**Robotic noodle kiosk**

**Who and why**
- A catering firm places unattended noodle shops in stations, malls and campuses, and moves them as leases end.
- Customers order at the kiosk, watch the cooking and collect a hot bowl. Nobody is on site between refills.

**Volume and price**
- 100 kiosks a year.
- A premium product: uptime comes before price, but cost is watched.

**Place and supply**
- Indoors, on a flat floor.
- At most 1.5 m wide, 1.8 m deep and 2.7 m high, all included.
- With its top parts off, it rolls through a goods door 1.5 m wide and 2.3 m high.
- At most 600 kg dry.
- One 220 V, 32 A single-phase supply; at most 7 kW.
- Mains water and waste connections: G 1/2.

**Food**
- Our noodles come as firm pressed cakes, 90 mm across, 25 mm thick, 160 g.
- Our one-litre paper bowl is 160 mm across the rim and 75 mm high.
- At least 35 portions between refills, in three or more kinds.
- Noodles kept at 2 to 5 °C; sales stop if they warm up.
- Each bowl gets half a litre of hot broth.
- A bowl in under two minutes, also for ten customers in a row.

**Handling**
- The robot carries 3 kg at its tool.
- Tool flange to ISO 9409-1-50-4-M6, so that tools can be exchanged.

**Hard use and safety**
- People sit and lean on the counter: 1,000 N anywhere on it.
- Customers cannot reach the working machinery. Nothing that they can touch pushes with more than 75 N.
- Safety stops to ISO 13849-1, PL d.

**Upkeep**
- Food and bowls are refilled, and food containers and cooking vessels taken out for washing, without tools.
- Surfaces in the cooking space stand daily washing.

---

**What one bowl asks for**

A cake must leave the cold, cook, drain, meet a bowl and broth, and reach the customer. Heating 160 g by 90 K takes about 50 kJ, or 10 s of a 5 kW heater. Broth is harder: 0.5 l from 15 to 85 °C takes 147 kJ, or 122 s at 1.2 kW. A 6-litre heater therefore stores hot water for a rush; ten bowls draw at most 5 litres.

The two heaters and the 250 W condensing unit take 6,450 W. That leaves 550 W of the 7 kW for everything else.

**Cold above, water below**

A deck at 780 mm divides the cabinet. Water and waste tanks, pumps, condensing unit and mains equipment stand below it; the robot works above, and the boiler hangs in the deck. The cold store sits at the back, from 1,400 mm up, so portions fall to the boiler. A store on the plinth floor would have to lift each cake about 700 mm to the baskets.

The store has 40 mm walls with poured foam. At 30 K difference they leak about 0.025/0.04 × 1.2 m² × 30 = 23 W; the lids, with thinner plugs, add to that.

**Forty cakes, one at a time**

Four wire spirals each hold ten cakes. The pitch is 46 mm and the wire 4 mm, which leaves 42 mm for a 25 mm cake. One turn releases one portion. The 0.9 N m gearmotor could ideally push with 2π × 0.9/0.046 = 123 N, while ten cakes at a friction of 0.6 resist with about 9 N. Each spiral sits in a tray with its motor and a plug, so it pulls out whole.

A sealed gate keeps steam out of the store. Below it a 40° chute ends in a spout 137 x 107 mm over the rear basket. The spout stops at 1,010 mm because the 160 mm basket must leave sideways beneath it. The basket clears its well after a 146 mm lift and would touch the spout at 176 mm. A cake that leaves the spout flat and falls straight lands within the basket's mouth. One on edge in a corner of a plain end might not, since the spout's diagonal is 174 mm and the mouth 148 mm. Two conical wings therefore narrow the end to a round opening 107 mm across, which stays inside the mouth even though the basket has 3 mm of play all round in its well; whether cakes jam there is to be tested.

**Why an articulated arm**

The robot must reach sideways under the pickup box's roof, the bowl dispenser and the sauce tanks, and must tip a basket. A gantry's bridge would have to clear a bowl tube that reaches 1,530 mm, then carry a long mast and a sideways tool. A SCARA arm needs an added tipping wrist. Six rotary axes do it all from one pedestal.

A bought 3 kg arm would save much assembly work. I build the arm so that its links suit these stations and its leads run inside. The two prices are not compared.

The links are 260 and 230 mm. Placing a bowl in the pickup box needs about 404 of their 490 mm.

**Torque at full stretch**

The two links, 490 mm, and the hand's √(90² + 200²) = 219 mm put the load up to 0.71 m from the shoulder. Link masses are estimates.

- Shoulder: 3 × 9.81 × 0.71 = 21 N m for the load and about 35 N m for the arm, together 56. The joint gives 64 continuously and 107 at peak.
- Elbow: about 26 N m, against 46.
- First wrist: about 8 N m, against 14. The other two wrists carry shorter levers with the same joint.
- Base: its axis is vertical, so it only accelerates the arm.

Each joint has a frameless motor, a strain wave reducer, 101:1 as mounted, with a crossed roller bearing, and a spring-applied brake. The shoulder brake holds 0.8 × 101 = 81 N m. Two 6802 bearings carry the rotor. A shim behind the rear one passes the reducer's thrust to the end shield, leaving 0.03 to 0.05 mm of play. Two power cores and one signal lead run through an 8 mm bore in the first five joints; the sixth passes only the gripper's lead.

The fingers are 6 mm thick and enter a 10 mm neck between two rings on the basket. The basket hangs on them, so grip friction does not carry it.

**A hatch that closes upward**

Two shutters form a lock between customer and arm. Each sinks 260 mm to open, until its edge is just below the deck. A rising door would cover part of the window and could come down on a hand. Lead screws move them at 100 mm/s, and the drive current is set to stall at 50 N. A rubber edge that trips at 15 N reverses the shutter.

Each shutter is enabled only while the other is shut. If neither is shut, the arm stops. The 202 mm opening leaves 21 mm each side of the bowl. Open fingers measure 206 mm, so they must close again once they are clear of the bowl, before they pass the opening.

A stop button sits above the hatch's right corner, 1,120 mm from the floor; without it, a customer would have to go round the cabinet to find one. It is wired in series with the rear button. Its shroud stands 5 mm higher than its head, against the back of somebody who sits on the counter.

**Bowls from a stack**

Fifty bowls rest on four cams. A 96-tooth ring turns all four together, and one motor turn strips off the lowest bowl. Separate motors would need synchronising. The acetal ring runs on a turned stainless journal, because a rolled tube is not true enough for a gear.

**A counter people sit on**

With 1,000 N at the front edge, three M8 screws work against a 47 mm steel bar behind the skin. The lever below them is 23.5 mm: 1,000 × 261/23.5/3 = 3.7 kN each, or about 100 MPa in the thread. If a load at one end fell on a single screw, it would see 11.1 kN/36.6 mm² = 303 MPa; A2-70 yields at 450. The bar is welded to three 40 x 40 x 2 mm tubes. If one tube took everything, it would see 370 N m/3,470 mm³ = 107 MPa; S235 yields at 235. The front rail takes the load as torsion about its own axis, at most 390 N m/5,776 mm³ = 68 MPa.

The bar is 15 mm thick. At 6 mm, one screw's third of the 261 N m would twist it between the tubes at 87 N m/518 mm³ = 168 MPa, and S235 yields in shear at about 136. At 15 mm, even all 261 N m on one section gives 261 N m/2,850 mm³ = 92 MPa.

The top is 1.5 mm sheet, which might dent under a concentrated load if it were bare. Eight ribs of 40 x 3 mm are welded under it, 60 mm apart. If one rib took everything, it would see 1,000 N × 236.5 mm/4/800 mm³ = 74 MPa. The ribs end above the lower plate, so that the box can drain before it is coated.

**Making a hundred a year**

This volume does not repay press tools or large moulds.

- Frame: sawn S235 tube, welded. Posts and rails with threads have 5 mm walls.
- Skins, doors and service cover: 1.5 mm DC01, laser cut, brushed to break the edges, which are square as cut, then bent or rolled, welded and powder coated.
- Deck, cold store, baskets and chute: 304 sheet; the boiler is 316. Clinch nuts in stainless sheet are hardened stainless.
- Joint housings: 600 a year in three sizes, investment cast in A356. Barrel and side boss are one piece, with milled bores and faces. The metal is thickest where the boss meets the barrel, so the gate feeds there; the first castings need X-raying.
- Hubs and link tubes: turned 6061. Rotor shafts: C45 with ground journals.
- Joint caps, bowl cams and the loudspeaker recess: printed PA12.

Motors, reducers, gripper, refrigeration, heaters, pumps, screens and safety devices are bought.

**Building and opening it**

Frame, deck and skins are welded first, and the mild steel is coated. Plinth equipment, pickup box, window, boiler, store and dispensers follow, then the arm, canopy and doors. Joints are built on the bench, and leads are drawn through before the caps close. Mains cables stay below the deck; the looms for the store, dispensers and ceiling rise with the suction line through two slots at the back.

Noodle trays come out through the left door after the store lid's knobs are undone. Bowls are loaded through the right door. Sauce tanks slide out of their sockets, and the well plate lifts off the boiler.

**Check against the brief**

- Size: met, 1,312 x 1,596 x 2,406 mm without the mains cable and plug. Lying behind the cabinet as drawn, these make it 1,652 mm deep.
- Goods door: met, 1,276 x 2,080 mm with the canopy off. Four screws hold it, but its lamp leads must also be disconnected and the looms along the ceiling unclipped.
- Dry mass: met on an estimate of 450 kg. A sum of the pieces comes nearer 510 kg; to be weighed.
- Supply: built for one 220 V, 32 A phase. Staying within 32 A and 7 kW is to be tested: the two DC supplies are rated at 1,280 W together, which with the 6,450 W above makes 7,730 W. The controller must therefore pause the boiler while the arm works. The heater relay for this is drawn, but the control is not in the model yet; what the pause adds to a bowl's time is to be tested.
- Water and waste, G 1/2: met, with two G 1/2 bulkhead fittings at the back.
- Cakes and bowl: sizes accommodated; sticking and missed drops to be tested.
- Stock: met, 40 portions in up to four kinds.
- 2 to 5 °C: to be tested. The thermostat's alarm stops sales.
- Half a litre of broth, under two minutes, ten in a row: to be tested. I estimate 60 to 90 s a bowl; after a long rush the water heater sets the pace.
- 3 kg payload: met for static torque at full stretch on estimated link masses, with an eighth to spare at the shoulder; motion to be tested.
- Tool flange: met for screws, dowel and pilot. The pilot is 6.5 mm deep and takes collars of up to 6 mm; at 2.5 mm, such a tool would not seat. The wire tube ends 1.5 mm behind the recess.
- Counter: to be tested. Its screws, bar, brackets, front rail and ribs hold by calculation. The 1.5 mm top may still dent between two ribs, or beyond the outermost ones, where 79 mm are bare up to the rim.
- Customer access: met. The locks of all three doors need a key; with a plain handle, a customer could open them. The two cell doors would then stop the arm, but the plinth door stops nothing.
- 75 N: shutter force set to 50 N; to be tested.
- PL d: to be validated. The two cell doors, the shutters and the stop buttons have two channels each.
- Without tools: met for refilling and for taking out food containers and baskets; missed for the boiler trough, which is screwed to the deck and scrubbed in place. A question to the buyer: may it stay so? To lift out, it would need a heater, probes and pipes that part by hand.
- Daily washing: stainless deck and vessels, sealed joints; to be tested. The cell's walls and posts are coated mild steel, stitch-welded together, and the arm's base, tubes, hubs and tool flange are bare aluminium: those seams must first be sealed and those parts anodised.
- 100 a year: the processes suit it. Cost: not costed; the pieces must be priced before release, and the arm compared with a bought one.
- Uptime: not shown. It needs endurance runs of the arm, feeds, bowl release and shutters.

Weak spots remain. The order screen starts 1,288 mm above the floor, too high for many wheelchair users; a lower screen has to be drawn. A press on the front stop button ends sales until somebody comes with the reset key; the buyer has yet to say who would hold one near each kiosk. The output board's temperature under load must be measured.

**Before release**

The model that follows has no boiler trough that lifts out, no lower order screen, no sealed wall seams and no anodised arm parts. The last three changes, the boiler's control and the buyer's answers on the trough and the reset key hold up release. So do the pricing of the pieces and of a bought arm, the endurance runs, the drop tests through the spout, the load test of the counter, the tests of power and bowl time with the boiler's pause, the test of the shutters' force and the validation of PL d.

design.py (build123d, millimetres) builds the pieces and their assembly, and ends with product, the parts list, where each made piece names the folder of its shop programs. Its other words: bodies: what moves as one, the first standing still; joins: how the copies of a body hold; joints: a tree, each at 0 in the pose drawn; stops: copies that meet at the end of a range; couples: gears, screws, belts and cables; cables: drawn only; order: each copy with the way it comes from, and how far; show: about six seconds of the product at work; carries: the load of its use; yearly: how many are made in a year; spec: the ratings, loads, sizes and flows of such a product; drives: what moves each axis; tools: tool points with their payload. Part 1 of 6:

FILE: design.py
"""Unattended noodle kiosk: a welded steel cabinet round a six-axis arm, cold store, boiler, bowl dispenser and pickup hatch."""

from collections import namedtuple
from contextlib import contextmanager
from functools import cache
from math import acos, asin, atan2, copysign, cos, degrees, hypot, pi, radians, sin, sqrt, tan

from build123d import *


# Cabinet. x runs from the middle of the window, y from the plinth's front, z from the floor.
SKIN = 1.5
FLOOR_Z, FLOOR_T, DECK_Z, TOP_Z = 100, 2, 780, 2080
BASE_Z, UNDER_DECK = FLOOR_Z + FLOOR_T, DECK_Z - SKIN
DEPTH = 1260
PLINTH_LEFT, PLINTH_RIGHT, PLINTH_R = -600, 575, 70
BODY_HALF, BODY_FRONT, BODY_R = 560, 50, 60
INSIDE_HALF, INSIDE_FRONT = BODY_HALF - SKIN, BODY_FRONT + SKIN
SEAM_Y = 140  # ground butt seam of the front skins
BAND_LEFT, BAND_Z, BAND_GAP, BAND_R, BAND_NOSE_R = -350, 490, 12, 100, 80
BAND_FRONT, BAND_NOSE_END = -BAND_GAP - SKIN, BAND_LEFT + 100
BAND_PLUG, BAND_PLUG_D, FOOT_HOLE, FOOT_HOLE_D = (497, 520), 44, (595, 200), 12
WALL_X, WALL_FRONT, WALL_SWEEP_R, WALL_FOOT_Y, WALL_FOOT_R, WALL_REAR_R = 625, 270, 120, 790, 40, 30
WINDOW_HALF, WINDOW_Z, WINDOW_TOP, WINDOW_R = 406, 930, 1810, 65
STEP_X, STEP_Z, STEP_R = 5, 1130, 55
GLASS_T, GLASS_LAP, GASKET_T, CLAMP_T, CUSHION_T, CUSHION_GAP = 6, 15, 2, 5, 2.5, 2
GLAZING_T, CLAMP_OUT, LONG_CLAMP_OUT = GASKET_T + GLASS_T + CUSHION_GAP, GLASS_LAP + CUSHION_GAP + 12, 50
SLOT_LENGTH, SLOT_WIDTH, SLOT_PITCH, SLOT_Z, SLOT_X = 750, 24, 63, 342, 3
RECESS_X, RECESS_Z, RECESS_W, RECESS_H, RECESS_R = -142, 635, 196, 144, 30
BEZEL_X, BEZEL_Z, BEZEL_W, BEZEL_H, BEZEL_T = -264, 846, 255, 83, 10
UTENSIL_W, UTENSIL_H, UTENSIL_Z = 227, 34, 853
HATCH_X, HATCH_W, HATCH_H = 316, 202, 240
ARCH_W, ARCH_SHOULDER, ARCH_TOP, ARCH_T = 262, 298, 324, 20
SOUND_X, SOUND_Z, SOUND_PITCH, SOUND_PAIR, SOUND_D = 17, 809, 102, 27, 7
COUNTER_X, COUNTER_W, COUNTER_DEPTH, COUNTER_H, COUNTER_R = 158, 584, 246, 78, 80
MENU_W, MENU_TILT, MENU_LIP, MENU_FACE = 892, 20, 10, 286
SCREEN_W, SCREEN_H, SCREEN_T, SCREEN_PITCH, SCREEN_UP = 364, 214, 12, 419, 151
VESA = 75  # VESA MIS-D 75
SCREEN_GAP, TOUCH_T = 1.5, 8
POD_X, POD_W, POD_Z, POD_H, POD_TOP, POD_FACE, POD_TILT = 400, 204, 1223, 323, 44, 298, 12.5
TOUCH_W, TOUCH_H, TOUCH_DOWN = 154, 246, 141
CANOPY_LEFT, CANOPY_FRONT, CANOPY_REAR, CANOPY_H, CANOPY_R = -612, -60, 1300, 285, 50
RIM_OUT, RIM_H, CANOPY_SEAM = 36, 22, 900
SIGN_X, SIGN_Y, SIGN_TAIL, LENS_D = 310, 290, 77, 236
DOOR_Y0, DOOR_Y1, DOOR_Z0, DOOR_Z1, DOOR_DEPTH, DOOR_GAP = 370, 1140, 1037, 1995, 25, 4
DOOR_W, DOOR_H, PIVOT_IN = DOOR_Y1 - DOOR_Y0 - 2 * DOOR_GAP, DOOR_Z1 - DOOR_Z0 - DOOR_GAP, 16
LEFT_Y, LEFT_Z, LEFT_W, LEFT_H, LEFT_R, LEFT_LAP = 674, 1432, 966, 1015, 40, 25
LOCK_IN, LOCK_SCREWS, HINGE_PITCH, SWITCH_T, TARGET_T = 81, 70, 700, 12, 8
LOWER_Z, LOWER_W, LOWER_H, LOWER_HINGES = 370, 880, 500, 320  # plinth door
LOWER_Y = LEFT_Y + (LEFT_W - LOWER_W) / 2
LEFT_BUTTONS, BUTTON_PLATE, BUTTON_PITCH, BUTTON_HOLE = (340, 700), (70, 130), 64, 22.5
VENT_Y, VENT_Z = 348, 286
SERVICE_X, SERVICE_Z, SERVICE_W, SERVICE_H = -40, 437, 880, 574
SUPPLY_X, ISOLATOR_Z, GLAND_Z, INLET_Z, WASTE_Z, STOP_Z, PLUG_D = 490, 620, 300, 220, 160, 1100, 64

# Frame
TUBE, TUBE_WALL, TAPPED_WALL, WELD_VENT, ACCESS_D = 40, 2, 5, 3.2, 12.2
POST_X, POST_FRONT, POST_REAR = INSIDE_HALF - TUBE / 2, 130, 1180
CROSS_LENGTH, SIDE_LENGTH, FRAME_MID = 2 * POST_X - TUBE, POST_REAR - POST_FRONT - TUBE, (POST_FRONT + POST_REAR) / 2
RAIL_FACE, MIDDLE_RAIL_Y = POST_REAR - TUBE / 2, 360
CANOPY_BOLTS = 800
CASTER_X, CASTER_YS, CASTER_BOLTS, CASTER_PLATE_T = 520, (100, 1170), 58, 10
TAB, TAB_T, LEAD_D, LOOM_D, LANE_STEP, HANGER_DROP = 24, 8, 24, 40, 5, 60
HOSE_D, PORT_D, SUCTION_D, DRAIN_D, DRIP_D, STUB_L = 12, 19, 14, 16, 8, 25
SUMP_AT, SUMP_W, SUMP_L, SUMP_H, KERB_H = (-85, 505), 260, 220, 25, 15
BRACKET_XS, COUNTER_BOLTS, COUNTER_BOLT_Z = (-150, 100, 476), 240, 755

# Cell
GUARD_X, GUARD_GAP, GUARD_W, GUARD_DEPTH, GUARD_H, GUARD_PITCH = -138, 12, 360, 215, 1030, 30
GUARD_Y = INSIDE_FRONT + TAB_T + GUARD_GAP
BOX_FRONT, BOX_DEPTH, BOX_HALF, BOX_H, BOX_WALL_H = 55, 250, 126.5, 255, 230
SHUTTER_TRAVEL, CARRIER_T, CARRIER_FOOT, SCREW_Y, SHUTTER_FOOT = 260, 3, -325, 30, -45
GUIDE_X, GUIDE_T, GUIDE_LENGTH, GUIDE_Z, GUIDE_PITCH = 118, 12, 560, -28, 240
BLADE_Y, EDGE_W, EDGE_H, TARGET_AT, TARGET_GAP = CARRIER_T + GUIDE_T / 2, 204, 14, (-65, -19), 2
CURTAIN_Y, CURTAIN_SCREWS, PICKUP_LIP, PICKUP_DRAIN = -96, 200, 9, (0, 30)
BOILER_X, BOILER_Y, BOILER_W, BOILER_L, BOILER_H, WELL_PITCH, WELL_H = -360, 730, 200, 380, 200, 190, 40
BASKET_D, BASKET_H, BASKET_RING, BASKET_NECK = 150, 160, 166, 10
BOWL_RIM, BOWL_D, BOWL_FOOT, BOWL_H, BOWL_NEST, BOWLS = 160, 150, 126, 75, 8, 50
SEAT_X, SEAT_Y, SPOUT_Y = 10, 280, 175
STORE_X0, STORE_X1, STORE_Z, STORE_W, STORE_H, STORE_WALL = -460, 270, 1400, 230, 600, 40
STORE_Y, SHELF_ARM_XS, SHELF_BOLTS, OUTLET = RAIL_FACE - STORE_W / 2, (-110, 220), 140, 120
LANES, LANE_PITCH, LANE_W, LANE_X0, LANE_X1, LANE_AXIS, LANE_Z = 4, 118, 112, -300, 175, 54, 100
RACK_X, RACK_W, UPRIGHT_XS, DRAWER_DROP, DRAWER_SCREWS, DRAWER_L = 238, LANE_W + 2, (-265, 150), 36, 28, 30.5
EVAPORATOR_L, EVAPORATOR_H, GUTTER_SPIGOT = 500, 420, (-200, 74)
SPIRAL_R, SPIRAL_WIRE, SPIRAL_PITCH, SPIRAL_TURNS = 50, 4, 46, 10
GATE_ARM, GATE_SWING, GATE_GAP, CRANK_T, MOTOR_SCREWS = 140, 65, 3, 8, 31
CHUTE_W, CHUTE_RUN, CHUTE_SLOPE, CHUTE_MOUTH = 137, 280, 40, 110
STACK_X, STACK_BACK, SHELF_Z, STACK_TUBE, STACK_LENGTH, STACK_FOOT, RING_JOURNAL = 395, 125, 1100, 165, 422, 8, 173
MODULE, RING_TEETH, PINION_TEETH, GEAR_T, BACKLASH = 2, 96, 18, 10, 0.35
CAM_R, CAM_BLADE, CAM_LEDGE, CAM_PARK = MODULE * (RING_TEETH + PINION_TEETH) / 2, -GEAR_T - 0.6, -17.8, 150
CANISTER_X, CANISTER_PITCH, CANISTER_BACK, CANISTER_PLUG_Z = 55, 90, 90, 72
HOOD_Y, HOOD_Z, HOOD_W, HOOD_L, HOOD_H, DUCT_D, FAN_SCREWS = 690, 1500, 260, 320, 90, 100, 105
SILL_W, SILL_H, SILL_R = 24, 12, 12
SILL_DRAIN = ((HOOD_W - SILL_W) / 2, (HOOD_L - SILL_W) / 2)

# Plinth equipment
CONDENSER_AT, CONDENSER_FEET, CONDENSER_END, CONDENSER_W, CONDENSER_H, CONDENSER_R = (215, 340), (340, 270), 185, 240, 270, 15
INTAKE_AT, INTAKE_W, INTAKE_L, SHROUD_LAP = (459, CONDENSER_AT[1]), 108, 230, 30
KETTLE_AT, KETTLE_FEET, KETTLE_H, KETTLE_PORTS = (BOILER_X, 775), 210, 360, (-45, 0, 45)
TANK_L, TANK_H, NECK_IN, WASTE_Y, BROTH_AT, BROTH_L, BROTH_H = 340, 320, 55, 495, (BOILER_X, 1000), 230, 240
DRAIN_TAILS, DRIP_TAILS, TAIL_H = [(70, -10), (70, -60), (70, -110)], [(-50, -10), (-80, -60), (-100, -110)], 20
WEEP_HOLES, LEAK_AT = [(-450, 240), (-50, 240), (-180, 1120), (60, 840), (480, 840), (480, 170)], (-185, 520)
PUMP_X, PUMP_Y, PUMP_PLATE_W, PUMP_PLATE_H = -75, 840, 560, 400
EBOX_X, EBOX_Y, EBOX_W, EBOX_H, EBOX_DEPTH = 270, 900, 460, 520, 180
DIN_ZS, DIN_LENGTH, DIN_SCREWS = (100, 240), 420, 400
BOARD_AT, BOARD_W, BOARD_H, BOARD_T, BOARD_HOLES = (-115, 425), 160, 100, 1.6, (150, 90)
PLUG_PITCH, PLUG_H, PLUG_Y, OUTPUT_XS, POWER_PLUG_X, BUS_PLUG_X, GATE_PLUG_X = 3.81, 9, 42, (-45, 0, 45), -55, 20, 55
BANK, FEED_PLUG = 7, (50, -14)

# A joint's z runs along its axis from the reducer's seat toward the output; its x runs along the side boss.
# Arm
Size = namedtuple("Size", "number bore output output_circle wave length stator drop boss socket screw screws case_screws hub_screws grip")
SIZE_20 = Size(20, 90, 70, 62, 50, 29, 70, 14, 63, 12, 4, 8, 12, 16, 15)
SIZE_17 = Size(17, 80, 60, 54, 42, 27, 60, 12, 58, 12, 4, 8, 12, 16, 15)
SIZE_14 = Size(14, 70, 50, 44, 35, 24, 50, 10, 50, 9, 3, 4, 8, 8, 11)
ARM_X, ARM_Y, PEDESTAL_H, PEDESTAL_T, PEDESTAL_BOLTS, BASE_CIRCLE = 150, 740, 150, 12, 140, 112
SHOULDER_H, UPPER_ARM, FOREARM, WRIST_1, WRIST_2, TOOL = 150, 260, 230, 100, 90, 150
ELBOW_LEG, ELBOW_BACK, FLANGE_T = 52, 50, 16
BARREL_WALL, BOSS_WALL, NOSE, JOINT_GAP, FIT = 4, 5, 5, 1, 0.04
WEB_Z, STATOR_Z, SHIELD_Z, BRAKE_Z, ENCODER_Z, DRIVER_Z, REAR_Z, CAP_Z = -7, -9, -33, -40, -59, -62.5, -64, -88
TUBE_END, STANDOFF, STANDOFF_CIRCLE, LEAD_X, WIRE_X = 32, 20, 51, 30, 26.5
WIRE_TUBE_D, WIRE_TUBE_BORE, BUSH_D, DOWEL_D, PRESS = 10, 8.2, 12, 3, 0.02
BEARING_BORE, BEARING_D, BEARING_W, JOURNAL, BEARING_SEAT = 15, 24, 5, 15.005, 23.99  # 6802 on a journal 15 k5, in a seat 24 K7
RACE_D, RACE_DEPTH = 18, 0.8
REAR_BEARING_Z, SLIDING_SEAT, SHIM_ROOM, END_PLAY = -37, 24.01, 1.5, 0.05  # the rear outer ring slides in a seat 24 H7 and bears on a shim
FLANGE_CIRCLE, FLANGE_PILOT, PILOT_DEPTH, FLANGE_THREAD = 50, 31.5, 6.5, 10  # ISO 9409-1-50-4-M6
JAW_X, JAW_Z, JAW_TRAVEL, FINGER_T, PAD_T, PAD_SQUEEZE = 14, 54, 15, 6, 3, 0.6
POSE = (200, 92, -122, 30, 15, 0)

PITCH = {3: 0.5, 4: 0.7, 5: 0.8, 6: 1, 8: 1.25, 22: 1.5, 25: 1.5, 20.96: 1.814, 33.25: 2.309}
CLEAR = {3: 3.4, 4: 4.5, 5: 5.5, 6: 6.6, 8: 9}
CAP_HEADS, BUTTON_HEADS = {3: 5.5, 4: 7, 5: 8.5, 6: 10, 8: 13}, {3: 5.7, 4: 7.6, 5: 9.5, 6: 10.5}
CLINCH = {5: (6.4, 8.7, 2), 6: (8.7, 11, 4)}
G_HALF, G_ONE = 20.96, 33.25  # ISO 228 pipe threads

DC01, S235, SS304, SS316, SS420 = "steel DC01", "mild steel S235", "stainless steel 304", "stainless steel 316", "stainless steel 420"
ALU, CAST_ALU, ACETAL, EPDM = "aluminium 6061-T6", "aluminium A356", "acetal (POM)", "rubber EPDM"
WHITE, ORANGE, GREY, INOX, BLACK = "#eceeea paint", "#d9673c paint", "light grey paint", "stainless steel", "black plastic"

PIECES = {}


def piece_name(function):
    return function.__name__.removeprefix("make_").replace("_", " ").capitalize()


def made(material, finish, **words):
    """Lists a piece that the shop makes."""
    def listed(function):
        PIECES[piece_name(function)] = {"folder": function.__name__.removeprefix("make_"), "material": material, "finish": finish, **words}
        return cache(function)
    return listed


def bought(title, finish=None, grams=None, **words):
    """Lists a bought piece."""
    def listed(function):
        entry = {"bought": title, "finish": finish, "grams": grams, **words}
        PIECES[piece_name(function)] = {key: value for key, value in entry.items() if value is not None}
        return cache(function)
    return listed


def threads(d, points, z0, z1, male=False):
    return [{"male": male, "d": d, "pitch": PITCH[d], "from": [x, y, z0], "to": [x, y, z1]} for x, y in points]


# ---------------------------------------------------------------- planes, patterns and features

def level(z):
    return Plane.XY.offset(z)


def front(y):
    """Sketch x is x, sketch y is z; it faces the customer."""
    return Plane.XZ.offset(-y)


def side(x):
    """Sketch x is y, sketch y is z; it faces right."""
    return Plane.YZ.offset(x)


def polar(r, angle, centre=(0, 0)):
    return centre[0] + r * cos(radians(angle)), centre[1] + r * sin(radians(angle))


def circle_of(d, count, start=0):
    return [polar(d / 2, start + 360 * k / count) for k in range(count)]


def grid(dx, dy=0, centre=(0, 0)):
    """The corners of a rectangle, or the ends of a line."""
    return [(centre[0] + x, centre[1] + y) for x in sorted({-dx / 2, dx / 2}) for y in sorted({-dy / 2, dy / 2})]


def row(pitch, count, middle=0):
    return [middle + pitch * (k - (count - 1) / 2) for k in range(count)]


def flipped(points):
    """The same points, from a place that is turned over about x."""
    return [(x, -y) for x, y in points]


def contour(corners, mode=Mode.ADD):
    """Sketches a closed outline through corners (x, y) or (x, y, radius)."""
    points, spans = [Vector(*c[:2]) for c in corners], []
    for k, (corner, p) in enumerate(zip(corners, points)):
        if len(corner) == 2 or not corner[2]:
            spans.append((p, None, p))
            continue
        a, b = (points[k - 1] - p).normalized(), (points[(k + 1) % len(points)] - p).normalized()
        half, r = acos(a.dot(b)) / 2, corner[2]
        spans.append((p + a * (r / tan(half)), p + (a + b).normalized() * (r / sin(half) - r), p + b * (r / tan(half))))
    edges = []
    for (start, middle, end), following in zip(spans, spans[1:] + spans[:1]):
        if middle is not None:
            edges.append(Edge.make_three_point_arc(start, middle, end))
        if (following[0] - end).length > 1e-6:
            edges.append(Edge.make_line(end, following[0]))
    add(Face(Wire(edges)), mode=mode)


def beside(path, distance):
    """The path that runs that far to the left of this one."""
    points, result = [Vector(*p[:2]) for p in path], []
    ways = [(b - a).normalized() for a, b in zip(points, points[1:])]
    for corner, p, a, b in zip(path, points, ways[:1] + ways, ways + ways[-1:]):
        q = p + Vector(-a.Y - b.Y, a.X + b.X) * (distance / (1 + a.dot(b)))
        turn = 1 if a.cross(b).Z > 0 else -1
        result.append((q.X, q.Y, corner[2] - turn * distance) if len(corner) > 2 else (q.X, q.Y))
    return result


def strip(path, t=SKIN):
    """Sketches the section of a bent sheet that lies to the left of the path."""
    contour(path + beside(path, t)[::-1])


def holes(points, d):
    with Locations(*points):
        Circle(d / 2, mode=Mode.SUBTRACT)


def drill(plane, points, d, depth):
    """Holes into the face that lies in the plane."""
    with BuildSketch(plane) as spots:
        with Locations(*points):
            Circle(d / 2)
    extrude(spots.sketch, amount=-depth, mode=Mode.SUBTRACT)


def tap(plane, points, d, depth):
    """Blind threads, drilled two pitches deeper."""
    drill(plane, points, d, depth)
    drill(plane, points, d - PITCH[d], depth + 2 * PITCH[d])


def window(plane, centre, w, h, depth, r=2):
    with BuildSketch(plane) as opening:
        with Locations(centre):
            RectangleRounded(w, h, r)
    extrude(opening.sketch, amount=-depth, mode=Mode.SUBTRACT)


def turned(profile, plane=Plane.XY, mode=Mode.ADD):
    """Revolves (r, z) corners about the plane's normal."""
    with BuildSketch(Plane(plane.origin, plane.x_dir, -plane.y_dir)) as half:
        contour(profile)
    revolve(half.sketch, Axis(plane.origin, plane.z_dir), mode=mode)


def countersink(plane, d, depth):
    head, r = 1.12 * d, CLEAR[d] / 2
    turned([(0, 0.3), (head + 0.3, 0.3), (r, r - head), (r, -depth), (0, -depth)], plane, Mode.SUBTRACT)


def block(x0, x1, y0, y1, z0, z1, r=0, mode=Mode.ADD):
    with BuildSketch(level(z0)) as base:
        contour([(x0, y0, r), (x1, y0, r), (x1, y1, r), (x0, y1, r)])
    extrude(base.sketch, amount=z1 - z0, mode=mode)


def boss(d, z0, z1, points=((0, 0),), plane=Plane.XY, bore=0):
    with BuildSketch(plane.offset(z0)) as base:
        with Locations(*points):
            Circle(d / 2)
            if bore:
                Circle(bore / 2, mode=Mode.SUBTRACT)
    extrude(base.sketch, amount=z1 - z0)


def pan(w, h, depth, t=SKIN):
    """A sheet with its face on z = 0 and four flanges folded down."""
    for plane, span, length in ((Plane.XZ, w, h), (Plane.YZ, h, w)):
        with BuildSketch(plane) as section:
            strip([(span / 2, -depth), (span / 2, 0, 2 * t), (-span / 2, 0, 2 * t), (-span / 2, -depth)], t)
        extrude(section.sketch, amount=length / 2 - 2.5 * t, both=True)


CENTRE = [(0, 0)]


# ---------------------------------------------------------------- frame

SHELF_RAIL_Z, BACK_RAIL_Z = STORE_Z - TUBE / 2, SHELF_Z + TUBE  # shelves and chute hang on the first and lean on the second
CHUTE_SCREWS, SHELF_SCREWS = 90, 180
SHELF_RAIL_HOLES = row(CHUTE_SCREWS, 2, BOILER_X) + row(SHELF_SCREWS, 2, CANISTER_X) + row(SHELF_SCREWS, 2, STACK_X)
HINGE_ZS = row(HINGE_PITCH, 2, LEFT_Z)
HINGE_SCREW_ZS = [z for middle in HINGE_ZS for z in row(30, 2, middle)]
LOWER_HINGE_ZS = row(LOWER_HINGES, 2, LOWER_Z)
LOWER_TABS = [(POST_REAR, z) for middle in LOWER_HINGE_ZS for z in row(30, 2, middle)]
HANGER_YS = row(100, 2, HOOD_Y)
FLOOR_SCREWS = {"condenser": grid(*CONDENSER_FEET, CONDENSER_AT), "kettle": grid(KETTLE_FEET, 0, KETTLE_AT),
                "pumps": [(PUMP_X + 25, y) for y in row(240, 3, PUMP_Y)], "box": grid(380, 0, (EBOX_X, EBOX_Y + 150)) + grid(420, 0, (EBOX_X, EBOX_Y + 110))}
FRAME_STUD = (EBOX_X + 90, EBOX_Y + 235)
FLOOR_NUTS = [point for points in FLOOR_SCREWS.values() for point in points]


def square_tube(length, through=(), tapped=()):
    """Frame tube along z about its middle, with a vent for welding. Holes (z, d) enter at the -y face; a through hole is wide there, for a screw head or a sleeve."""
    wall = TAPPED_WALL if tapped else TUBE_WALL
    with BuildPart() as tube:
        with BuildSketch():
            RectangleRounded(TUBE, TUBE, 2 * wall)
            RectangleRounded(TUBE - 2 * wall, TUBE - 2 * wall, wall, mode=Mode.SUBTRACT)
        extrude(amount=length / 2, both=True)
        for z, d in through:
            drill(front(0), [(0, z)], d, TUBE)
        for z, d in [*tapped, *[(z, ACCESS_D) for z, _ in through], (length / 2 - 70, WELD_VENT)]:
            drill(front(-TUBE / 2), [(0, z)], d, wall)
    return tube.part


@made(S235, WHITE)
def make_post():
    return square_tube(TOP_Z - BASE_Z)


@made(S235, WHITE)
def make_hinge_post():
    return square_tube(TOP_Z - BASE_Z, tapped=[(z - (TOP_Z + BASE_Z) / 2, 5) for z in HINGE_SCREW_ZS])


@made(S235, WHITE)
def make_cross_rail():
    return square_tube(CROSS_LENGTH)


@made(S235, WHITE)
def make_side_rail():
    return square_tube(SIDE_LENGTH)


@made(S235, WHITE)
def make_top_rail():
    return square_tube(SIDE_LENGTH, [(z, CLEAR[6]) for z in row(CANOPY_BOLTS, 2)], [(FRAME_MID - y, 5) for y in HANGER_YS])


@made(S235, WHITE)
def make_shelf_rail():
    return square_tube(CROSS_LENGTH, tapped=[(x, 5) for x in SHELF_RAIL_HOLES])


@made(S235, WHITE)
def make_store_bearer():
    return square_tube(STORE_W, [(z, CLEAR[6]) for z in row(SHELF_BOLTS, 2)])


@made(S235, WHITE)
def make_pedestal_bearer():
    return square_tube(POST_REAR - MIDDLE_RAIL_Y - TUBE, [(z, CLEAR[8]) for z in row(PEDESTAL_BOLTS, 2, (POST_REAR + MIDDLE_RAIL_Y) / 2 - ARM_Y)])


@made(S235, WHITE)
def make_crush_sleeve():
    return flat_ring(12, CLEAR[8], TUBE - TUBE_WALL)


BAR_T = 15
BRACKET_LENGTH = POST_FRONT - TUBE / 2 - SKIN - BAR_T
COUNTER_SCREWS = [(x, COUNTER_BOLT_Z) for x in row(COUNTER_BOLTS, 3, COUNTER_X)]


@made(S235, WHITE)
def make_counter_bracket():
    return square_tube(BRACKET_LENGTH)


def flat_plate(w, h, t, r=2, drilled=()):
    """A rectangle on z = 0 with sets of holes (points, d)."""
    with BuildPart() as plate:
        with BuildSketch():
            contour([(-w / 2, -h / 2, r), (w / 2, -h / 2, r), (w / 2, h / 2, r), (-w / 2, h / 2, r)])
            for points, d in drilled:
                holes(points, d)
        extrude(amount=t)
    return plate.part


def flat_ring(d, bore, t):
    with BuildPart() as ring:
        boss(d, 0, t, bore=bore)
    return ring.part


@made(S235, WHITE)
def make_counter_bar():
    return flat_plate(690, 2 * (UNDER_DECK - COUNTER_BOLT_Z), BAR_T, drilled=[([(x, 0) for x in row(COUNTER_BOLTS, 3)], CLEAR[8])])


@made(S235, WHITE)
def make_band_spacer():
    return flat_plate(COUNTER_W, 60, BAND_GAP, drilled=[([(x, 12) for x in row(COUNTER_BOLTS, 3)], 12)])


@made(S235, WHITE)
def make_fixing_tab():
    return flat_plate(TAB, TAB, TAB_T, drilled=[(CENTRE, 5)])


@made(S235, WHITE)
def make_caster_plate():
    return flat_plate(80, 80, CASTER_PLATE_T, 8, [(grid(CASTER_BOLTS, CASTER_BOLTS), 6)])


PLINTH_FRONT_PATH = [(PLINTH_LEFT, SEAM_Y), (PLINTH_LEFT, 0, PLINTH_R), (PLINTH_RIGHT, 0, PLINTH_R), (PLINTH_RIGHT, WALL_FOOT_Y + SKIN)]
PLINTH_REAR_PATH = [(BODY_HALF, DEPTH), (PLINTH_LEFT, DEPTH, PLINTH_R), (PLINTH_LEFT, SEAM_Y)]


@made(S235, WHITE)
def make_floor_plate():
    wall = beside([(WALL_X, WALL_FOOT_Y + SKIN), (WALL_X, DEPTH, WALL_REAR_R), (BODY_HALF, DEPTH)], SKIN)
    with BuildPart() as plate:
        with BuildSketch(level(FLOOR_Z)):
            contour(beside(PLINTH_FRONT_PATH, SKIN)[1:] + wall[:2] + beside(PLINTH_REAR_PATH, SKIN)[1:2])
            holes(FLOOR_NUTS, CLINCH[5][0])
            holes([FRAME_STUD], 6)
            holes(WEEP_HOLES, 12)
            with Locations(INTAKE_AT):
                RectangleRounded(INTAKE_W, INTAKE_L, 10, mode=Mode.SUBTRACT)
        extrude(amount=FLOOR_T)
    return plate.part


BOILER_SCREWS = grid(BOILER_W + 36, 300)
BOX_SCREWS = grid(2 * BOX_HALF + 36, 100, (0, 30))
SEAT_SCREWS = grid(156)
MAGAZINE_Y, MAGAZINE_SCREWS = 180, grid(180, 0, (0, 30))
MAGAZINE_LEAD, STRIP_LEAD, SENSOR_LEAD = (BEZEL_X, MAGAZINE_Y + 30), (GUARD_X + 24, GUARD_Y + 14), (490, BOX_FRONT + BOX_DEPTH / 2)
GUARD_FOOT, GUARD_LIFT = 18, 8
GUARD_SCREWS = [(45 - GUARD_W, GUARD_FOOT), (GUARD_FOOT, 100), (GUARD_FOOT, GUARD_DEPTH - 25)]
GUARD_EARS = grid(220, 0, (-140, GUARD_H + 40))
RISER_X, RISER_Y, RISER_L, RISER_W = 350, DEPTH - 32, 240, 40
SIGNAL_X, CEILING_X, PUMP_LOOM_X = RISER_X + 90, 495, -185
DECK_NUTS = ([(BOILER_X + x, BOILER_Y + y) for x, y in BOILER_SCREWS] + [(HATCH_X + x, BOX_FRONT + BOX_DEPTH / 2 + y) for x, y in BOX_SCREWS]
             + [(SEAT_X + x, SEAT_Y + y) for x, y in SEAT_SCREWS] + [(GUARD_X + x, GUARD_Y + y) for x, y in GUARD_SCREWS])


@made(SS304, INOX)
def make_deck():
    inner, rail = CROSS_LENGTH / 2, POST_FRONT + TUBE / 2
    with BuildPart() as deck:
        with BuildSketch(level(UNDER_DECK)):
            contour([(-inner, INSIDE_FRONT), (inner, INSIDE_FRONT), (inner, rail), (BODY_HALF, rail), (BODY_HALF, WALL_FRONT + 20), (WALL_X - SKIN, WALL_FRONT + 20),
                     (WALL_X - SKIN, RAIL_FACE), (inner, RAIL_FACE), (inner, DEPTH), (-inner, DEPTH), (-inner, RAIL_FACE), (-INSIDE_HALF, RAIL_FACE), (-INSIDE_HALF, rail), (-inner, rail)])
            with Locations((HATCH_X, BOX_FRONT + BOX_DEPTH / 2 - 5)):
                Rectangle(2 * BOX_HALF + 4, BOX_DEPTH + 14, mode=Mode.SUBTRACT)
            with Locations((BOILER_X, BOILER_Y)):
                RectangleRounded(BOILER_W + 6, BOILER_L + 50, 3, mode=Mode.SUBTRACT)
            with Locations(*grid(2 * RISER_X, 0, (0, RISER_Y))):  # risers for the looms and the suction line
                SlotOverall(RISER_L, RISER_W, mode=Mode.SUBTRACT)
            with Locations(SUMP_AT):
                RectangleRounded(SUMP_W - 2 * SKIN, SUMP_L - 2 * SKIN, 3, mode=Mode.SUBTRACT)
            holes([(SEAT_X, SEAT_Y)], DRAIN_D - 3)
            holes(DECK_NUTS, CLINCH[5][0])
            holes(grid(PEDESTAL_BOLTS, PEDESTAL_BOLTS, (ARM_X, ARM_Y)), CLEAR[8])
            holes([(ARM_X, ARM_Y), (SEAT_X, SPOUT_Y), MAGAZINE_LEAD, STRIP_LEAD, SENSOR_LEAD], LEAD_D)
            holes([(BEZEL_X + x, MAGAZINE_Y + y) for x, y in MAGAZINE_SCREWS], CLEAR[5])
        extrude(amount=SKIN)
    return deck.part


@made(SS304, INOX)
def make_deck_sump():
    """Under the dripping basket's way from the boiler to the bowl."""
    with BuildPart() as sump:
        pan(SUMP_W, SUMP_L, SUMP_H)  # its corners are welded shut
        drill(level(0), CENTRE, DRAIN_D - 3, SKIN)
    return sump.part


@made(SS304, INOX)
def make_drain_stub():
    return flat_ring(DRAIN_D, DRAIN_D - 3, STUB_L)


@made(SS304, INOX)
def make_pickup_kerb():
    """Keeps what stands on the deck out of the shutters' cut-out."""
    (x0, x1), back = row(2 * BOX_HALF + 64, 2, HATCH_X), BOX_FRONT + BOX_DEPTH + 10
    return bent_strip(level(DECK_Z), [(x1, INSIDE_FRONT), (x1, back, 16), (x0, back, 16), (x0, INSIDE_FRONT)], KERB_H)


@made(SS304, INOX)
def make_rear_kerb():
    """From wall to wall, in front of the risers and the rear posts."""
    return flat_sheet(front(RAIL_FACE), [(-INSIDE_HALF, DECK_Z), (WALL_X - SKIN, DECK_Z), (WALL_X - SKIN, DECK_Z + KERB_H), (-INSIDE_HALF, DECK_Z + KERB_H)])


# ---------------------------------------------------------------- skins

SERVICE_SCREWS = [(x, z) for x in row(400, 3, SERVICE_X) for z in row(SERVICE_H + 24, 2, SERVICE_Z)]
STIFFENER_Y, STIFFENER_Z, STIFFENER_T = 420, 200, 6
PLINTH_SCREWS = [(y, STIFFENER_Z) for y in (135, 500, 700)]


@made(S235, WHITE)
def make_plinth_stiffener():
    return flat_plate(620, 20, STIFFENER_T, drilled=[([(y - STIFFENER_Y, 0) for y, _ in PLINTH_SCREWS], 5)])


@made(DC01, WHITE)
def make_plinth_front():
    with BuildPart() as skin:
        with BuildSketch(level(FLOOR_Z)):
            strip(PLINTH_FRONT_PATH)
        extrude(amount=UNDER_DECK - FLOOR_Z)
        with BuildSketch(front(0)):
            with Locations(*[(SLOT_X, z) for z in row(SLOT_PITCH, 3, SLOT_Z)]):
                SlotOverall(SLOT_LENGTH, SLOT_WIDTH)
        extrude(amount=-SKIN, mode=Mode.SUBTRACT)
        with BuildSketch(side(PLINTH_RIGHT)):  # condenser vent
            with Locations((VENT_Y, VENT_Z)), GridLocations(54, 12, 3, 13):
                SlotOverall(46, 5)
        extrude(amount=-SKIN, mode=Mode.SUBTRACT)
        window(front(0), (RECESS_X, RECESS_Z), RECESS_W + 8, RECESS_H + 8, SKIN, RECESS_R + 4)
        drill(front(0), COUNTER_SCREWS, CLEAR[8], SKIN)
        drill(side(PLINTH_RIGHT), PLINTH_SCREWS, CLEAR[5], SKIN)
    return skin.part


@made(DC01, WHITE)
def make_plinth_rear():
    with BuildPart() as skin:
        with BuildSketch(level(FLOOR_Z)):
            strip(PLINTH_REAR_PATH)
        extrude(amount=UNDER_DECK - FLOOR_Z)
        inside = front(DEPTH - SKIN)
        window(inside, (SERVICE_X, SERVICE_Z), SERVICE_W, SERVICE_H, SKIN, 10)
        drill(inside, SERVICE_SCREWS, CLINCH[5][0], SKIN)
        drill(inside, grid(0, 80, (SUPPLY_X, ISOLATOR_Z)), CLEAR[5], SKIN)
        drill(inside, [(SUPPLY_X, ISOLATOR_Z)], LOOM_D, SKIN)
        drill(inside, [(SUPPLY_X, GLAND_Z)], 25.5, SKIN)
        drill(inside, [(SUPPLY_X, INLET_Z), (SUPPLY_X, WASTE_Z)], 21.5, SKIN)
        flank = side(PLINTH_LEFT + SKIN)
        window(flank, (LOWER_Y, LOWER_Z), LOWER_W - 2 * LEFT_LAP, LOWER_H - 2 * LEFT_LAP, SKIN, 15)
        drill(flank, LOWER_TABS, CLEAR[5], SKIN)
        drill(flank, grid(BUTTON_PITCH, 0, LEFT_BUTTONS), BUTTON_HOLE, SKIN)
    return skin.part


BAND_INNER_PATH = beside([(BAND_NOSE_END, BAND_FRONT), (WALL_X, BAND_FRONT, BAND_R), (WALL_X, SEAM_Y)], SKIN)


@made(DC01, WHITE)
def make_ledge():
    inner, post, rear = CROSS_LENGTH / 2, POST_FRONT - TUBE / 2, POST_REAR + TUBE / 2
    with BuildPart() as ledge:
        with BuildSketch(level(UNDER_DECK)):
            contour([(-inner, DEPTH), (PLINTH_LEFT, DEPTH, PLINTH_R), (PLINTH_LEFT, 0, PLINTH_R), (BAND_NOSE_END, 0), *BAND_INNER_PATH, (INSIDE_HALF, SEAM_Y), (INSIDE_HALF, post),
                     (inner, post), (inner, INSIDE_FRONT), (-inner, INSIDE_FRONT), (-inner, post), (-INSIDE_HALF, post), (-INSIDE_HALF, rear), (-inner, rear)])
        extrude(amount=SKIN)
    return ledge.part


@made(DC01, WHITE)
def make_waist_band():
    with BuildPart() as band:
        with BuildSketch(level(BAND_Z)):
            strip(beside(BAND_INNER_PATH, -SKIN))
        extrude(amount=DECK_Z - BAND_Z)
        with BuildSketch(front(BAND_FRONT)):
            contour(BAND_NOSE_PATH)
        extrude(amount=-SKIN)
        window(front(BAND_FRONT), (RECESS_X, RECESS_Z), RECESS_W, RECESS_H, SKIN, RECESS_R)
        drill(front(BAND_FRONT), COUNTER_SCREWS, CLEAR[8], SKIN)
        drill(front(BAND_FRONT), [BAND_PLUG], LOOM_D, SKIN)
    return band.part


@bought("snap-in blanking plug for a 40 hole", "#eceeea plastic", 4, material="LDPE")
def make_blanking_plug():
    r = LOOM_D / 2
    with BuildPart() as plug:
        turned([(0, 2), (BAND_PLUG_D / 2, 2, 1.5), (BAND_PLUG_D / 2, 0), (r, 0), (r, -SKIN), (r + 0.4, -SKIN), (r - 0.4, -6), (r - 1, -6), (r - 1, 0), (0, 0)])
    return plug.part


BAND_NOSE_PATH = [(BAND_NOSE_END, DECK_Z), (BAND_LEFT, DECK_Z, BAND_NOSE_R), (BAND_LEFT, BAND_Z, BAND_NOSE_R), (BAND_NOSE_END, BAND_Z)]


def bent_strip(plane, path, width, t=SKIN):
    with BuildPart() as sheet:
        with BuildSketch(plane):
            strip(path, t)
        extrude(amount=width)
    return sheet.part


def flat_sheet(plane, corners, t=SKIN):
    with BuildPart() as sheet:
        with BuildSketch(plane):
            contour(corners)
        extrude(amount=t)
    return sheet.part


@made(DC01, WHITE)
def make_band_nose():
    return bent_strip(front(0), BAND_NOSE_PATH, BAND_GAP)


@made(DC01, WHITE)
def make_band_sole():
    return flat_sheet(level(BAND_Z), BAND_INNER_PATH + [(PLINTH_RIGHT, SEAM_Y), (PLINTH_RIGHT, 0, PLINTH_R), (BAND_NOSE_END, 0)])


WALL_UPPER_EDGE = [(WALL_FRONT, TOP_Z), (WALL_FRONT, DECK_Z, WALL_SWEEP_R), (SEAM_Y, DECK_Z)]
WALL_LOWER_EDGE = [(SEAM_Y, BAND_Z), (WALL_FOOT_Y, BAND_Z, WALL_FOOT_R), (WALL_FOOT_Y, FLOOR_Z)]
DOOR_Y, DOOR_Z = (DOOR_Y0 + DOOR_Y1) / 2, DOOR_Z0 + 1.6 + DOOR_H / 2


@made(DC01, WHITE)
def make_side_wall():
    rear = DEPTH - 2 * WALL_REAR_R
    with BuildPart() as wall:
        with BuildSketch(side(WALL_X)):
            contour(WALL_UPPER_EDGE + WALL_LOWER_EDGE + [(rear, FLOOR_Z), (rear, TOP_Z)])
        extrude(amount=-SKIN)
        with BuildSketch(level(FLOOR_Z)):
            strip([(WALL_X, rear), (WALL_X, DEPTH, WALL_REAR_R), (BODY_HALF, DEPTH)])
        extrude(amount=TOP_Z - FLOOR_Z)
        window(side(WALL_X), (DOOR_Y, (DOOR_Z0 + DOOR_Z1) / 2), DOOR_Y1 - DOOR_Y0, DOOR_Z1 - DOOR_Z0, SKIN)
    return wall.part


@made(DC01, WHITE)
def make_upper_return():
    return bent_strip(side(BODY_HALF), WALL_UPPER_EDGE, WALL_X - SKIN - BODY_HALF)


@made(DC01, WHITE)
def make_lower_return():
    with BuildPart() as sheet:
        with BuildSketch(side(PLINTH_RIGHT)):
            strip(WALL_LOWER_EDGE)
        extrude(amount=WALL_X - SKIN - PLINTH_RIGHT)
        drill(front(WALL_FOOT_Y), [FOOT_HOLE], FOOT_HOLE_D, SKIN)
    return sheet.part


def window_outline(lap=0):
    half, low, high = WINDOW_HALF + lap, WINDOW_Z - lap, WINDOW_TOP + lap
    return [(-half, high, 3), (-half, low, WINDOW_R + lap), (STEP_X + lap, low, 3), (STEP_X + lap, STEP_Z - lap, STEP_R - lap), (half, STEP_Z - lap, 3), (half, high, 3)]


ARCH_SCREWS = grid((ARCH_W + HATCH_W) / 2, 240, (0, 160))
BEZEL_SCREWS = grid(200, 0, (0, -28))
MENU_TABS = grid(MENU_W - 2 * SKIN - TAB, 160, (0, 1960))
POD_TABS = grid(0, 220, (POD_X + POD_W / 2 - SKIN - TAB / 2, POD_Z + 165)) + [(WINDOW_HALF + 28, POD_Z + POD_H - SKIN - TAB / 2)]
POD_LEAD, MENU_LEAD, FRONT_STOP = (460, 1300), (0, 2020), (468, 1120)
LEFT_SWITCH = (320, LEFT_Z + LEFT_H / 2 - 14)


@made(DC01, WHITE)
def make_body_front():
    with BuildPart() as skin:
        with BuildSketch(level(DECK_Z)):
            strip([(-BODY_HALF, SEAM_Y), (-BODY_HALF, BODY_FRONT, BODY_R), (BODY_HALF, BODY_FRONT, BODY_R), (BODY_HALF, WALL_FRONT + 20)])
        extrude(amount=TOP_Z - DECK_Z)
        face = front(BODY_FRONT)
        with BuildSketch(face):
            contour(window_outline())
        extrude(amount=-SKIN, mode=Mode.SUBTRACT)
        window(face, (HATCH_X, DECK_Z), HATCH_W, 2 * HATCH_H, SKIN)
        window(face, (BEZEL_X, UTENSIL_Z), UTENSIL_W, UTENSIL_H, SKIN)
        drill(face, [(x, SOUND_Z) for pair in row(SOUND_PITCH, 3, SOUND_X) for x in row(SOUND_PAIR, 2, pair)], SOUND_D, SKIN)
        drill(face, [(HATCH_X + x, DECK_Z + z) for x, z in ARCH_SCREWS] + [(BEZEL_X + x, BEZEL_Z + z) for x, z in BEZEL_SCREWS], CLEAR[4], SKIN)
        drill(face, MENU_TABS + POD_TABS, CLEAR[5], SKIN)
        drill(face, [POD_LEAD, MENU_LEAD], LEAD_D, SKIN)
        drill(face, [FRONT_STOP], BUTTON_HOLE, SKIN)
    return skin.part


@made(DC01, WHITE)
def make_body_rear():
    with BuildPart() as skin:
        with BuildSketch(level(DECK_Z)):
            strip([(BODY_HALF, DEPTH), (-BODY_HALF, DEPTH, BODY_R), (-BODY_HALF, SEAM_Y)])
        extrude(amount=TOP_Z - DECK_Z)
        inside = side(-INSIDE_HALF)
        window(inside, (LEFT_Y, LEFT_Z), LEFT_W - 2 * LEFT_LAP, LEFT_H - 2 * LEFT_LAP, SKIN, 15)
        drill(inside, [(POST_REAR, z) for z in HINGE_SCREW_ZS], CLEAR[5], SKIN)
        drill(inside, grid(40, 0, LEFT_SWITCH), CLEAR[4], SKIN)
        drill(front(DEPTH - SKIN), [(SUPPLY_X, STOP_Z)], BUTTON_HOLE, SKIN)
    return skin.part


@made(DC01, WHITE)
def make_service_cover():
    with BuildPart() as cover:
        with BuildSketch():
            RectangleRounded(SERVICE_W + 40, SERVICE_H + 50, 10)
            holes([(x - SERVICE_X, z - SERVICE_Z) for x, z in SERVICE_SCREWS], CLEAR[5])
            with Locations((0, 130)), GridLocations(180, 20, 4, 8):
                SlotOverall(150, 8, mode=Mode.SUBTRACT)
        extrude(amount=SKIN)
    return cover.part


BACKING_TABS = grid(SLOT_LENGTH + 50, 150)
RECESS_TABS = grid(RECESS_W + 44)


@made(DC01, ORANGE)
def make_slot_backing():
    """Stands off the three slots, so that air passes round it."""
    return flat_plate(SLOT_LENGTH + 80, 220, SKIN, 5, [(BACKING_TABS, CLEAR[5])])


@made("PA12", "#24222e plastic")
def make_recess_insert():
    """Mouth on z = 0, floor toward -z; the loudspeaker lies behind its six holes."""
    flange, depth, wall = -(BAND_GAP + SKIN + TAB_T), 40, 3
    with BuildPart() as insert:
        with BuildSketch():
            RectangleRounded(RECESS_W + 2 * wall, RECESS_H + 2 * wall, RECESS_R + wall)
        extrude(amount=-depth - wall)
        with BuildSketch(level(flange)):
            RectangleRounded(RECESS_W + 70, 40, 8)
            holes(RECESS_TABS, CLEAR[5])
        extrude(amount=-4)
        window(level(0), (0, 0), RECESS_W, RECESS_H, depth, RECESS_R)
        for x in row(40, 2, -12):
            for y in row(44, 3):
                window(level(-depth), (x, y), 24, 26, wall, 8)
        drill(level(-depth), grid(150), CLEAR[4], wall)
    return insert.part


@made("aluminium 5052-H32", ORANGE)
def make_hatch_frame():
    with BuildPart() as arch:
        with BuildSketch():
            with BuildLine():
                Polyline((-ARCH_W / 2, ARCH_SHOULDER), (-ARCH_W / 2, 0), (ARCH_W / 2, 0), (ARCH_W / 2, ARCH_SHOULDER))
                ThreePointArc((ARCH_W / 2, ARCH_SHOULDER), (0, ARCH_TOP), (-ARCH_W / 2, ARCH_SHOULDER))
            make_face()
            fillet(vertices().group_by(Axis.Y)[-1], 8)
        extrude(amount=ARCH_T)
        window(level(ARCH_T), (0, 0), HATCH_W, 2 * HATCH_H, ARCH_T)
        tap(Plane.YX, [(y, x) for x, y in ARCH_SCREWS], 4, 9)
    return arch.part


@made("aluminium 5052-H32", ORANGE)
def make_utensil_bezel():
    with BuildPart() as bezel:
        with BuildSketch():
            RectangleRounded(BEZEL_W, BEZEL_H, 4)
        extrude(amount=BEZEL_T)
        window(level(BEZEL_T), (0, UTENSIL_Z - BEZEL_Z), UTENSIL_W, UTENSIL_H, BEZEL_T)
        tap(Plane.YX, [(y, x) for x, y in BEZEL_SCREWS], 4, 6)
    return bezel.part


@made(SS304, INOX)
def make_utensil_tray():
    half = UTENSIL_W / 2 + SKIN
    return bent_strip(front(0), [(-half, UTENSIL_H), (-half, -SKIN, 3), (half, -SKIN, 3), (half, UTENSIL_H)], -52)


@made(EPDM, "black rubber")
def make_window_gasket():
    with BuildPart() as gasket:
        with BuildSketch(front(INSIDE_FRONT)):
            contour(window_outline(GLASS_LAP))
            contour(window_outline(2), Mode.SUBTRACT)
        extrude(amount=-GASKET_T)
    return gasket.part


@bought("toughened glass 6 mm, cut and ground to outline", "clear", 10300, material="glass")
def make_window_pane():
    return flat_sheet(front(INSIDE_FRONT + GASKET_T), window_outline(GLASS_LAP), -GLASS_T)


@made(S235, WHITE)
def make_glazing_tab():
    return flat_plate(TAB, TAB, GLAZING_T, drilled=[(CENTRE, 5)])


def glass_clamp(out):
    with BuildPart() as clamp:
        block(-TAB / 2, out - 2, -TAB / 2, TAB / 2, 0, CLAMP_T, 2)
        drill(level(CLAMP_T), CENTRE, CLEAR[5], CLAMP_T)
    return clamp.part


@made(SS304, INOX)
def make_glass_clamp():
    return glass_clamp(CLAMP_OUT)


@made(SS304, INOX)
def make_long_glass_clamp():
    """On the right, where the pickup box passes the tabs on its way in."""
    return glass_clamp(LONG_CLAMP_OUT)


@made(EPDM, "black rubber")
def make_glazing_pad():
    """Squeezed by a fifth: behind and under the pane, and behind the touch screen."""
    return flat_plate(8, 20, CUSHION_T, 1)


# ---------------------------------------------------------------- counter, menu housing, pod

COUNTER_PATH = [(-COUNTER_W / 2, 0), (-COUNTER_W / 2, -COUNTER_DEPTH, COUNTER_R), (COUNTER_W / 2, -COUNTER_DEPTH, COUNTER_R), (COUNTER_W / 2, 0)]


@made(DC01, ORANGE)
def make_counter_rim():
    return bent_strip(level(0), COUNTER_PATH, COUNTER_H)


@made(DC01, ORANGE)
def make_counter_plate():
    return flat_sheet(level(0), beside(COUNTER_PATH, SKIN))


@made(S235, ORANGE)
def make_counter_back():
    bolts = [(x, COUNTER_BOLT_Z - DECK_Z + COUNTER_H / 2) for x in row(COUNTER_BOLTS, 3)]
    return flat_plate(COUNTER_W - 2 * SKIN, COUNTER_H - 2 * SKIN, COUNTER_BACK_T, 0, [(bolts, 8), (grid(COUNTER_BOLTS), 20)])


COUNTER_BACK_T, RIB_H, RIB_T, RIB_XS = 8, 40, 3, row(60, 8)  # the ribs keep clear of the back's screws and holes
RIB_L = COUNTER_DEPTH - SKIN - COUNTER_BACK_T


@made(S235, ORANGE)
def make_counter_rib():
    """Under the top, from the rim to the back; it ends above the lower plate, so that the box drains."""
    return flat_plate(RIB_L, RIB_H, RIB_T, 0)


MENU_FOOT = (BODY_FRONT - MENU_LIP, WINDOW_TOP)
MENU_PATH = [polar(MENU_FACE, 90 + MENU_TILT, MENU_FOOT), (*MENU_FOOT, 3), (BODY_FRONT, WINDOW_TOP)]
MENU_PLANE = Plane((0, *polar(SCREEN_UP, 90 + MENU_TILT, MENU_FOOT)), (1, 0, 0), (0, *polar(1, 180 + MENU_TILT)))


@made(DC01, ORANGE)
def make_menu_face():
    with BuildPart() as face:
        with BuildSketch(side(0)):
            strip(MENU_PATH)
        extrude(amount=MENU_W / 2, both=True)
        for centre in grid(SCREEN_PITCH):
            window(MENU_PLANE, centre, SCREEN_W, SCREEN_H, SKIN)
    return face.part

@made(DC01, ORANGE)
def make_menu_cheek():
    inner = beside(MENU_PATH, SKIN)
    return flat_sheet(side(-SKIN / 2), inner + [(BODY_FRONT, inner[0][1])])


VESA_HOLES = [p for centre in grid(SCREEN_PITCH) for p in grid(VESA, VESA, centre)]


@made(DC01, ORANGE)
def make_display_strap():
    return flat_plate(MENU_W - 2 * SKIN, 100, SKIN, 0, [(VESA_HOLES, CLEAR[4])])


@bought("open-frame LCD monitor 16.5 inch, HDMI, 24 V 15 W", "#1c1a1c plastic", 1300, threads=threads(4, grid(VESA, VESA), -SCREEN_T, -4))
def make_menu_display():
    with BuildPart() as display:
        block(-SCREEN_W / 2 - 8, SCREEN_W / 2 + 8, -SCREEN_H / 2 - 8, SCREEN_H / 2 + 8, -SCREEN_T, 0)
        drill(level(-4), grid(VESA, VESA), 4, SCREEN_T - 4)
    return display.part


POD_BROW = (-POD_TOP, POD_H)
POD_PATH = [(0, POD_H), (*POD_BROW, 5), (*polar(POD_FACE, 270 - POD_TILT, POD_BROW), 5), (-0.5, 0)]
POD_PLANE = Plane((0, *polar(TOUCH_DOWN, 270 - POD_TILT, POD_BROW)), (1, 0, 0), (0, *polar(1, 180 - POD_TILT)))


@made(DC01, ORANGE)
def make_pod_shell():
    with BuildPart() as shell:
        with BuildSketch(side(0)):
            strip(POD_PATH)
        extrude(amount=POD_W / 2, both=True)
        window(POD_PLANE, (0, 0), TOUCH_W, TOUCH_H, SKIN, 4)
    return shell.part


@made(DC01, ORANGE)
def make_pod_cheek():
    return flat_sheet(side(-SKIN / 2), beside(POD_PATH, SKIN))


@made(DC01, ORANGE)
def make_pod_back():
    from_middle = lambda points: [(x - POD_X, z - POD_Z - POD_H / 2) for x, z in points]
    return flat_plate(POD_W, POD_H, SKIN, 1, [(from_middle(POD_TABS), CLEAR[5]), (from_middle([POD_LEAD]), LEAD_D + 10)])


STRAP_PLANE, STRAP_W, STRAP_H, STRAP_UP = POD_PLANE.offset(-SKIN - TOUCH_T - CUSHION_GAP), 140, 190, 15


@made(DC01, ORANGE)
def make_screen_strap():
    """Backs the touch screen, so that a push goes into the cabinet."""
    low, high = (STRAP_PLANE.from_local_coords((0, y)) for y in row(STRAP_H, 2, STRAP_UP))
    return bent_strip(side(-STRAP_W / 2), [(0, high.Z), (high.Y, high.Z, 3), (low.Y, low.Z, 3), (0, low.Z)], STRAP_W)


@bought("capacitive touch display 11.6 inch with code reader and bonding tape, 24 V 10 W", "#2b2626 plastic", 520)
def make_touch_screen():
    return flat_plate(TOUCH_W + 12, TOUCH_H + 12, -TOUCH_T)


# ---------------------------------------------------------------- canopy; z runs from its underside

def canopy_paths(short=0):
    """The fascia from the seam on the left to the front sign, and from the side sign round the back to that seam."""
    return ([(CANOPY_LEFT, CANOPY_SEAM), (CANOPY_LEFT, CANOPY_FRONT, CANOPY_R), (SIGN_X - short, CANOPY_FRONT)],
            [(WALL_X, SIGN_Y + short), (WALL_X, CANOPY_REAR, CANOPY_R), (CANOPY_LEFT, CANOPY_REAR, CANOPY_R), (CANOPY_LEFT, CANOPY_SEAM)])


CORNER_PATH = [(SIGN_X, CANOPY_FRONT), (WALL_X, CANOPY_FRONT, CANOPY_R), (WALL_X, SIGN_Y)]
CANOPY_NUTS = grid(2 * POST_X, CANOPY_BOLTS, (0, FRAME_MID))
LAMP_YS, LAMP_SCREWS, CANOPY_LEAD = (300, 520), 400, (RISER_X - 80, RISER_Y)
FASCIA_H = CANOPY_H - 2 * SKIN


def canopy_plate(drilled):
    near, far = (beside(path, SKIN - RIM_OUT) for path in canopy_paths())
    with BuildPart() as plate:
        with BuildSketch():
            contour(near[1:] + CORNER_PATH + far[:-1])
            holes([(BOILER_X, HOOD_Y)], DUCT_D - 4)
            for points, d in drilled:
                holes(points, d)
        extrude(amount=SKIN)
    return plate.part


@made(DC01, WHITE)
def make_soffit():
    return canopy_plate([(CANOPY_NUTS, CLINCH[6][0]), ([p for y in LAMP_YS for p in grid(LAMP_SCREWS, 0, (100, y))], CLINCH[5][0]), ([CANOPY_LEAD], LOOM_D)])


@made(DC01, WHITE)
def make_roof():
    return canopy_plate([])


@made(DC01, ORANGE)
def make_front_fascia():
    return bent_strip(level(SKIN), canopy_paths()[0], FASCIA_H)


@made(DC01, ORANGE)
def make_rear_fascia():
    return bent_strip(level(SKIN), canopy_paths()[1], FASCIA_H)


@made(DC01, WHITE)
def make_corner_fascia():
    with BuildPart() as fascia:
        with BuildSketch(level(SKIN)):
            strip(CORNER_PATH)
        extrude(amount=FASCIA_H)
        drill(front(CANOPY_FRONT), [(SIGN_X + 40, CANOPY_H / 2)], 12, SKIN)  # leads of the signs
        drill(side(WALL_X), [(SIGN_Y - 40, CANOPY_H / 2)], 12, SKIN)
    return fascia.part


def rim_edge(which):
    return bent_strip(level(0), beside(canopy_paths(SIGN_TAIL)[which], -RIM_OUT), RIM_H)


def rim_flat(which):
    path = canopy_paths(SIGN_TAIL)[which]
    return flat_sheet(level(0), beside(path, SKIN - RIM_OUT) + path[::-1])


@made(DC01, WHITE)
def make_front_rim_edge():
    return rim_edge(0)


@made(DC01, WHITE)
def make_rear_rim_edge():
    return rim_edge(1)


@made(DC01, WHITE)
def make_front_rim_flat():
    return rim_flat(0)


@made(DC01, WHITE)
def make_rear_rim_flat():
    return rim_flat(1)


def rolled_shell(d, t, z0, z1):
    """A rolled cylinder with the root gap of its seam on +x."""
    gap = degrees(0.2 / (d / 2))
    with BuildSketch(Plane.XZ.rotated((0, 0, gap / 2))) as wall:
        contour([(d / 2 - t, z0), (d / 2, z0), (d / 2, z1), (d / 2 - t, z1)])
    revolve(wall.sketch, Axis.Z, 360 - gap)


@made(DC01, WHITE)
def make_sign_drum():
    with BuildPart() as drum:
        rolled_shell(FASCIA_H, SKIN, 0, RIM_OUT - SKIN)
    return drum.part


@made(DC01, WHITE)
def make_sign_ring():
    """The two rims run into it at a tangent."""
    with BuildPart() as ring:
        with BuildSketch():
            Circle(CANOPY_H / 2)
            Rectangle(SIGN_TAIL, CANOPY_H, align=(Align.MAX, Align.CENTER))
            holes(CENTRE, LENS_D - 24)
        extrude(amount=SKIN)
    return ring.part


@made("acrylic", "#ffffff plastic")
def make_sign_lens():
    return flat_ring(LENS_D, 0, 3)


@bought("self-adhesive LED disc module 200 mm, 24 V 8 W", "white plastic", 120)
def make_sign_lamp():
    return flat_ring(200, 0, 6)


# ---------------------------------------------------------------- doors

@made(DC01, ORANGE)
def make_service_door():
    pivot, lock = DOOR_W / 2 - PIVOT_IN, (LOCK_IN - DOOR_W / 2, 0)
    with BuildPart() as door:
        pan(DOOR_W, DOOR_H, DOOR_DEPTH)
        drill(front(-DOOR_H / 2), [(pivot, -SKIN - TAB / 2)], 6.3, DOOR_H)
        drill(level(0), [lock], 22.5, SKIN)
        drill(level(0), grid(0, LOCK_SCREWS, lock), CLEAR[4], SKIN)
    return door.part
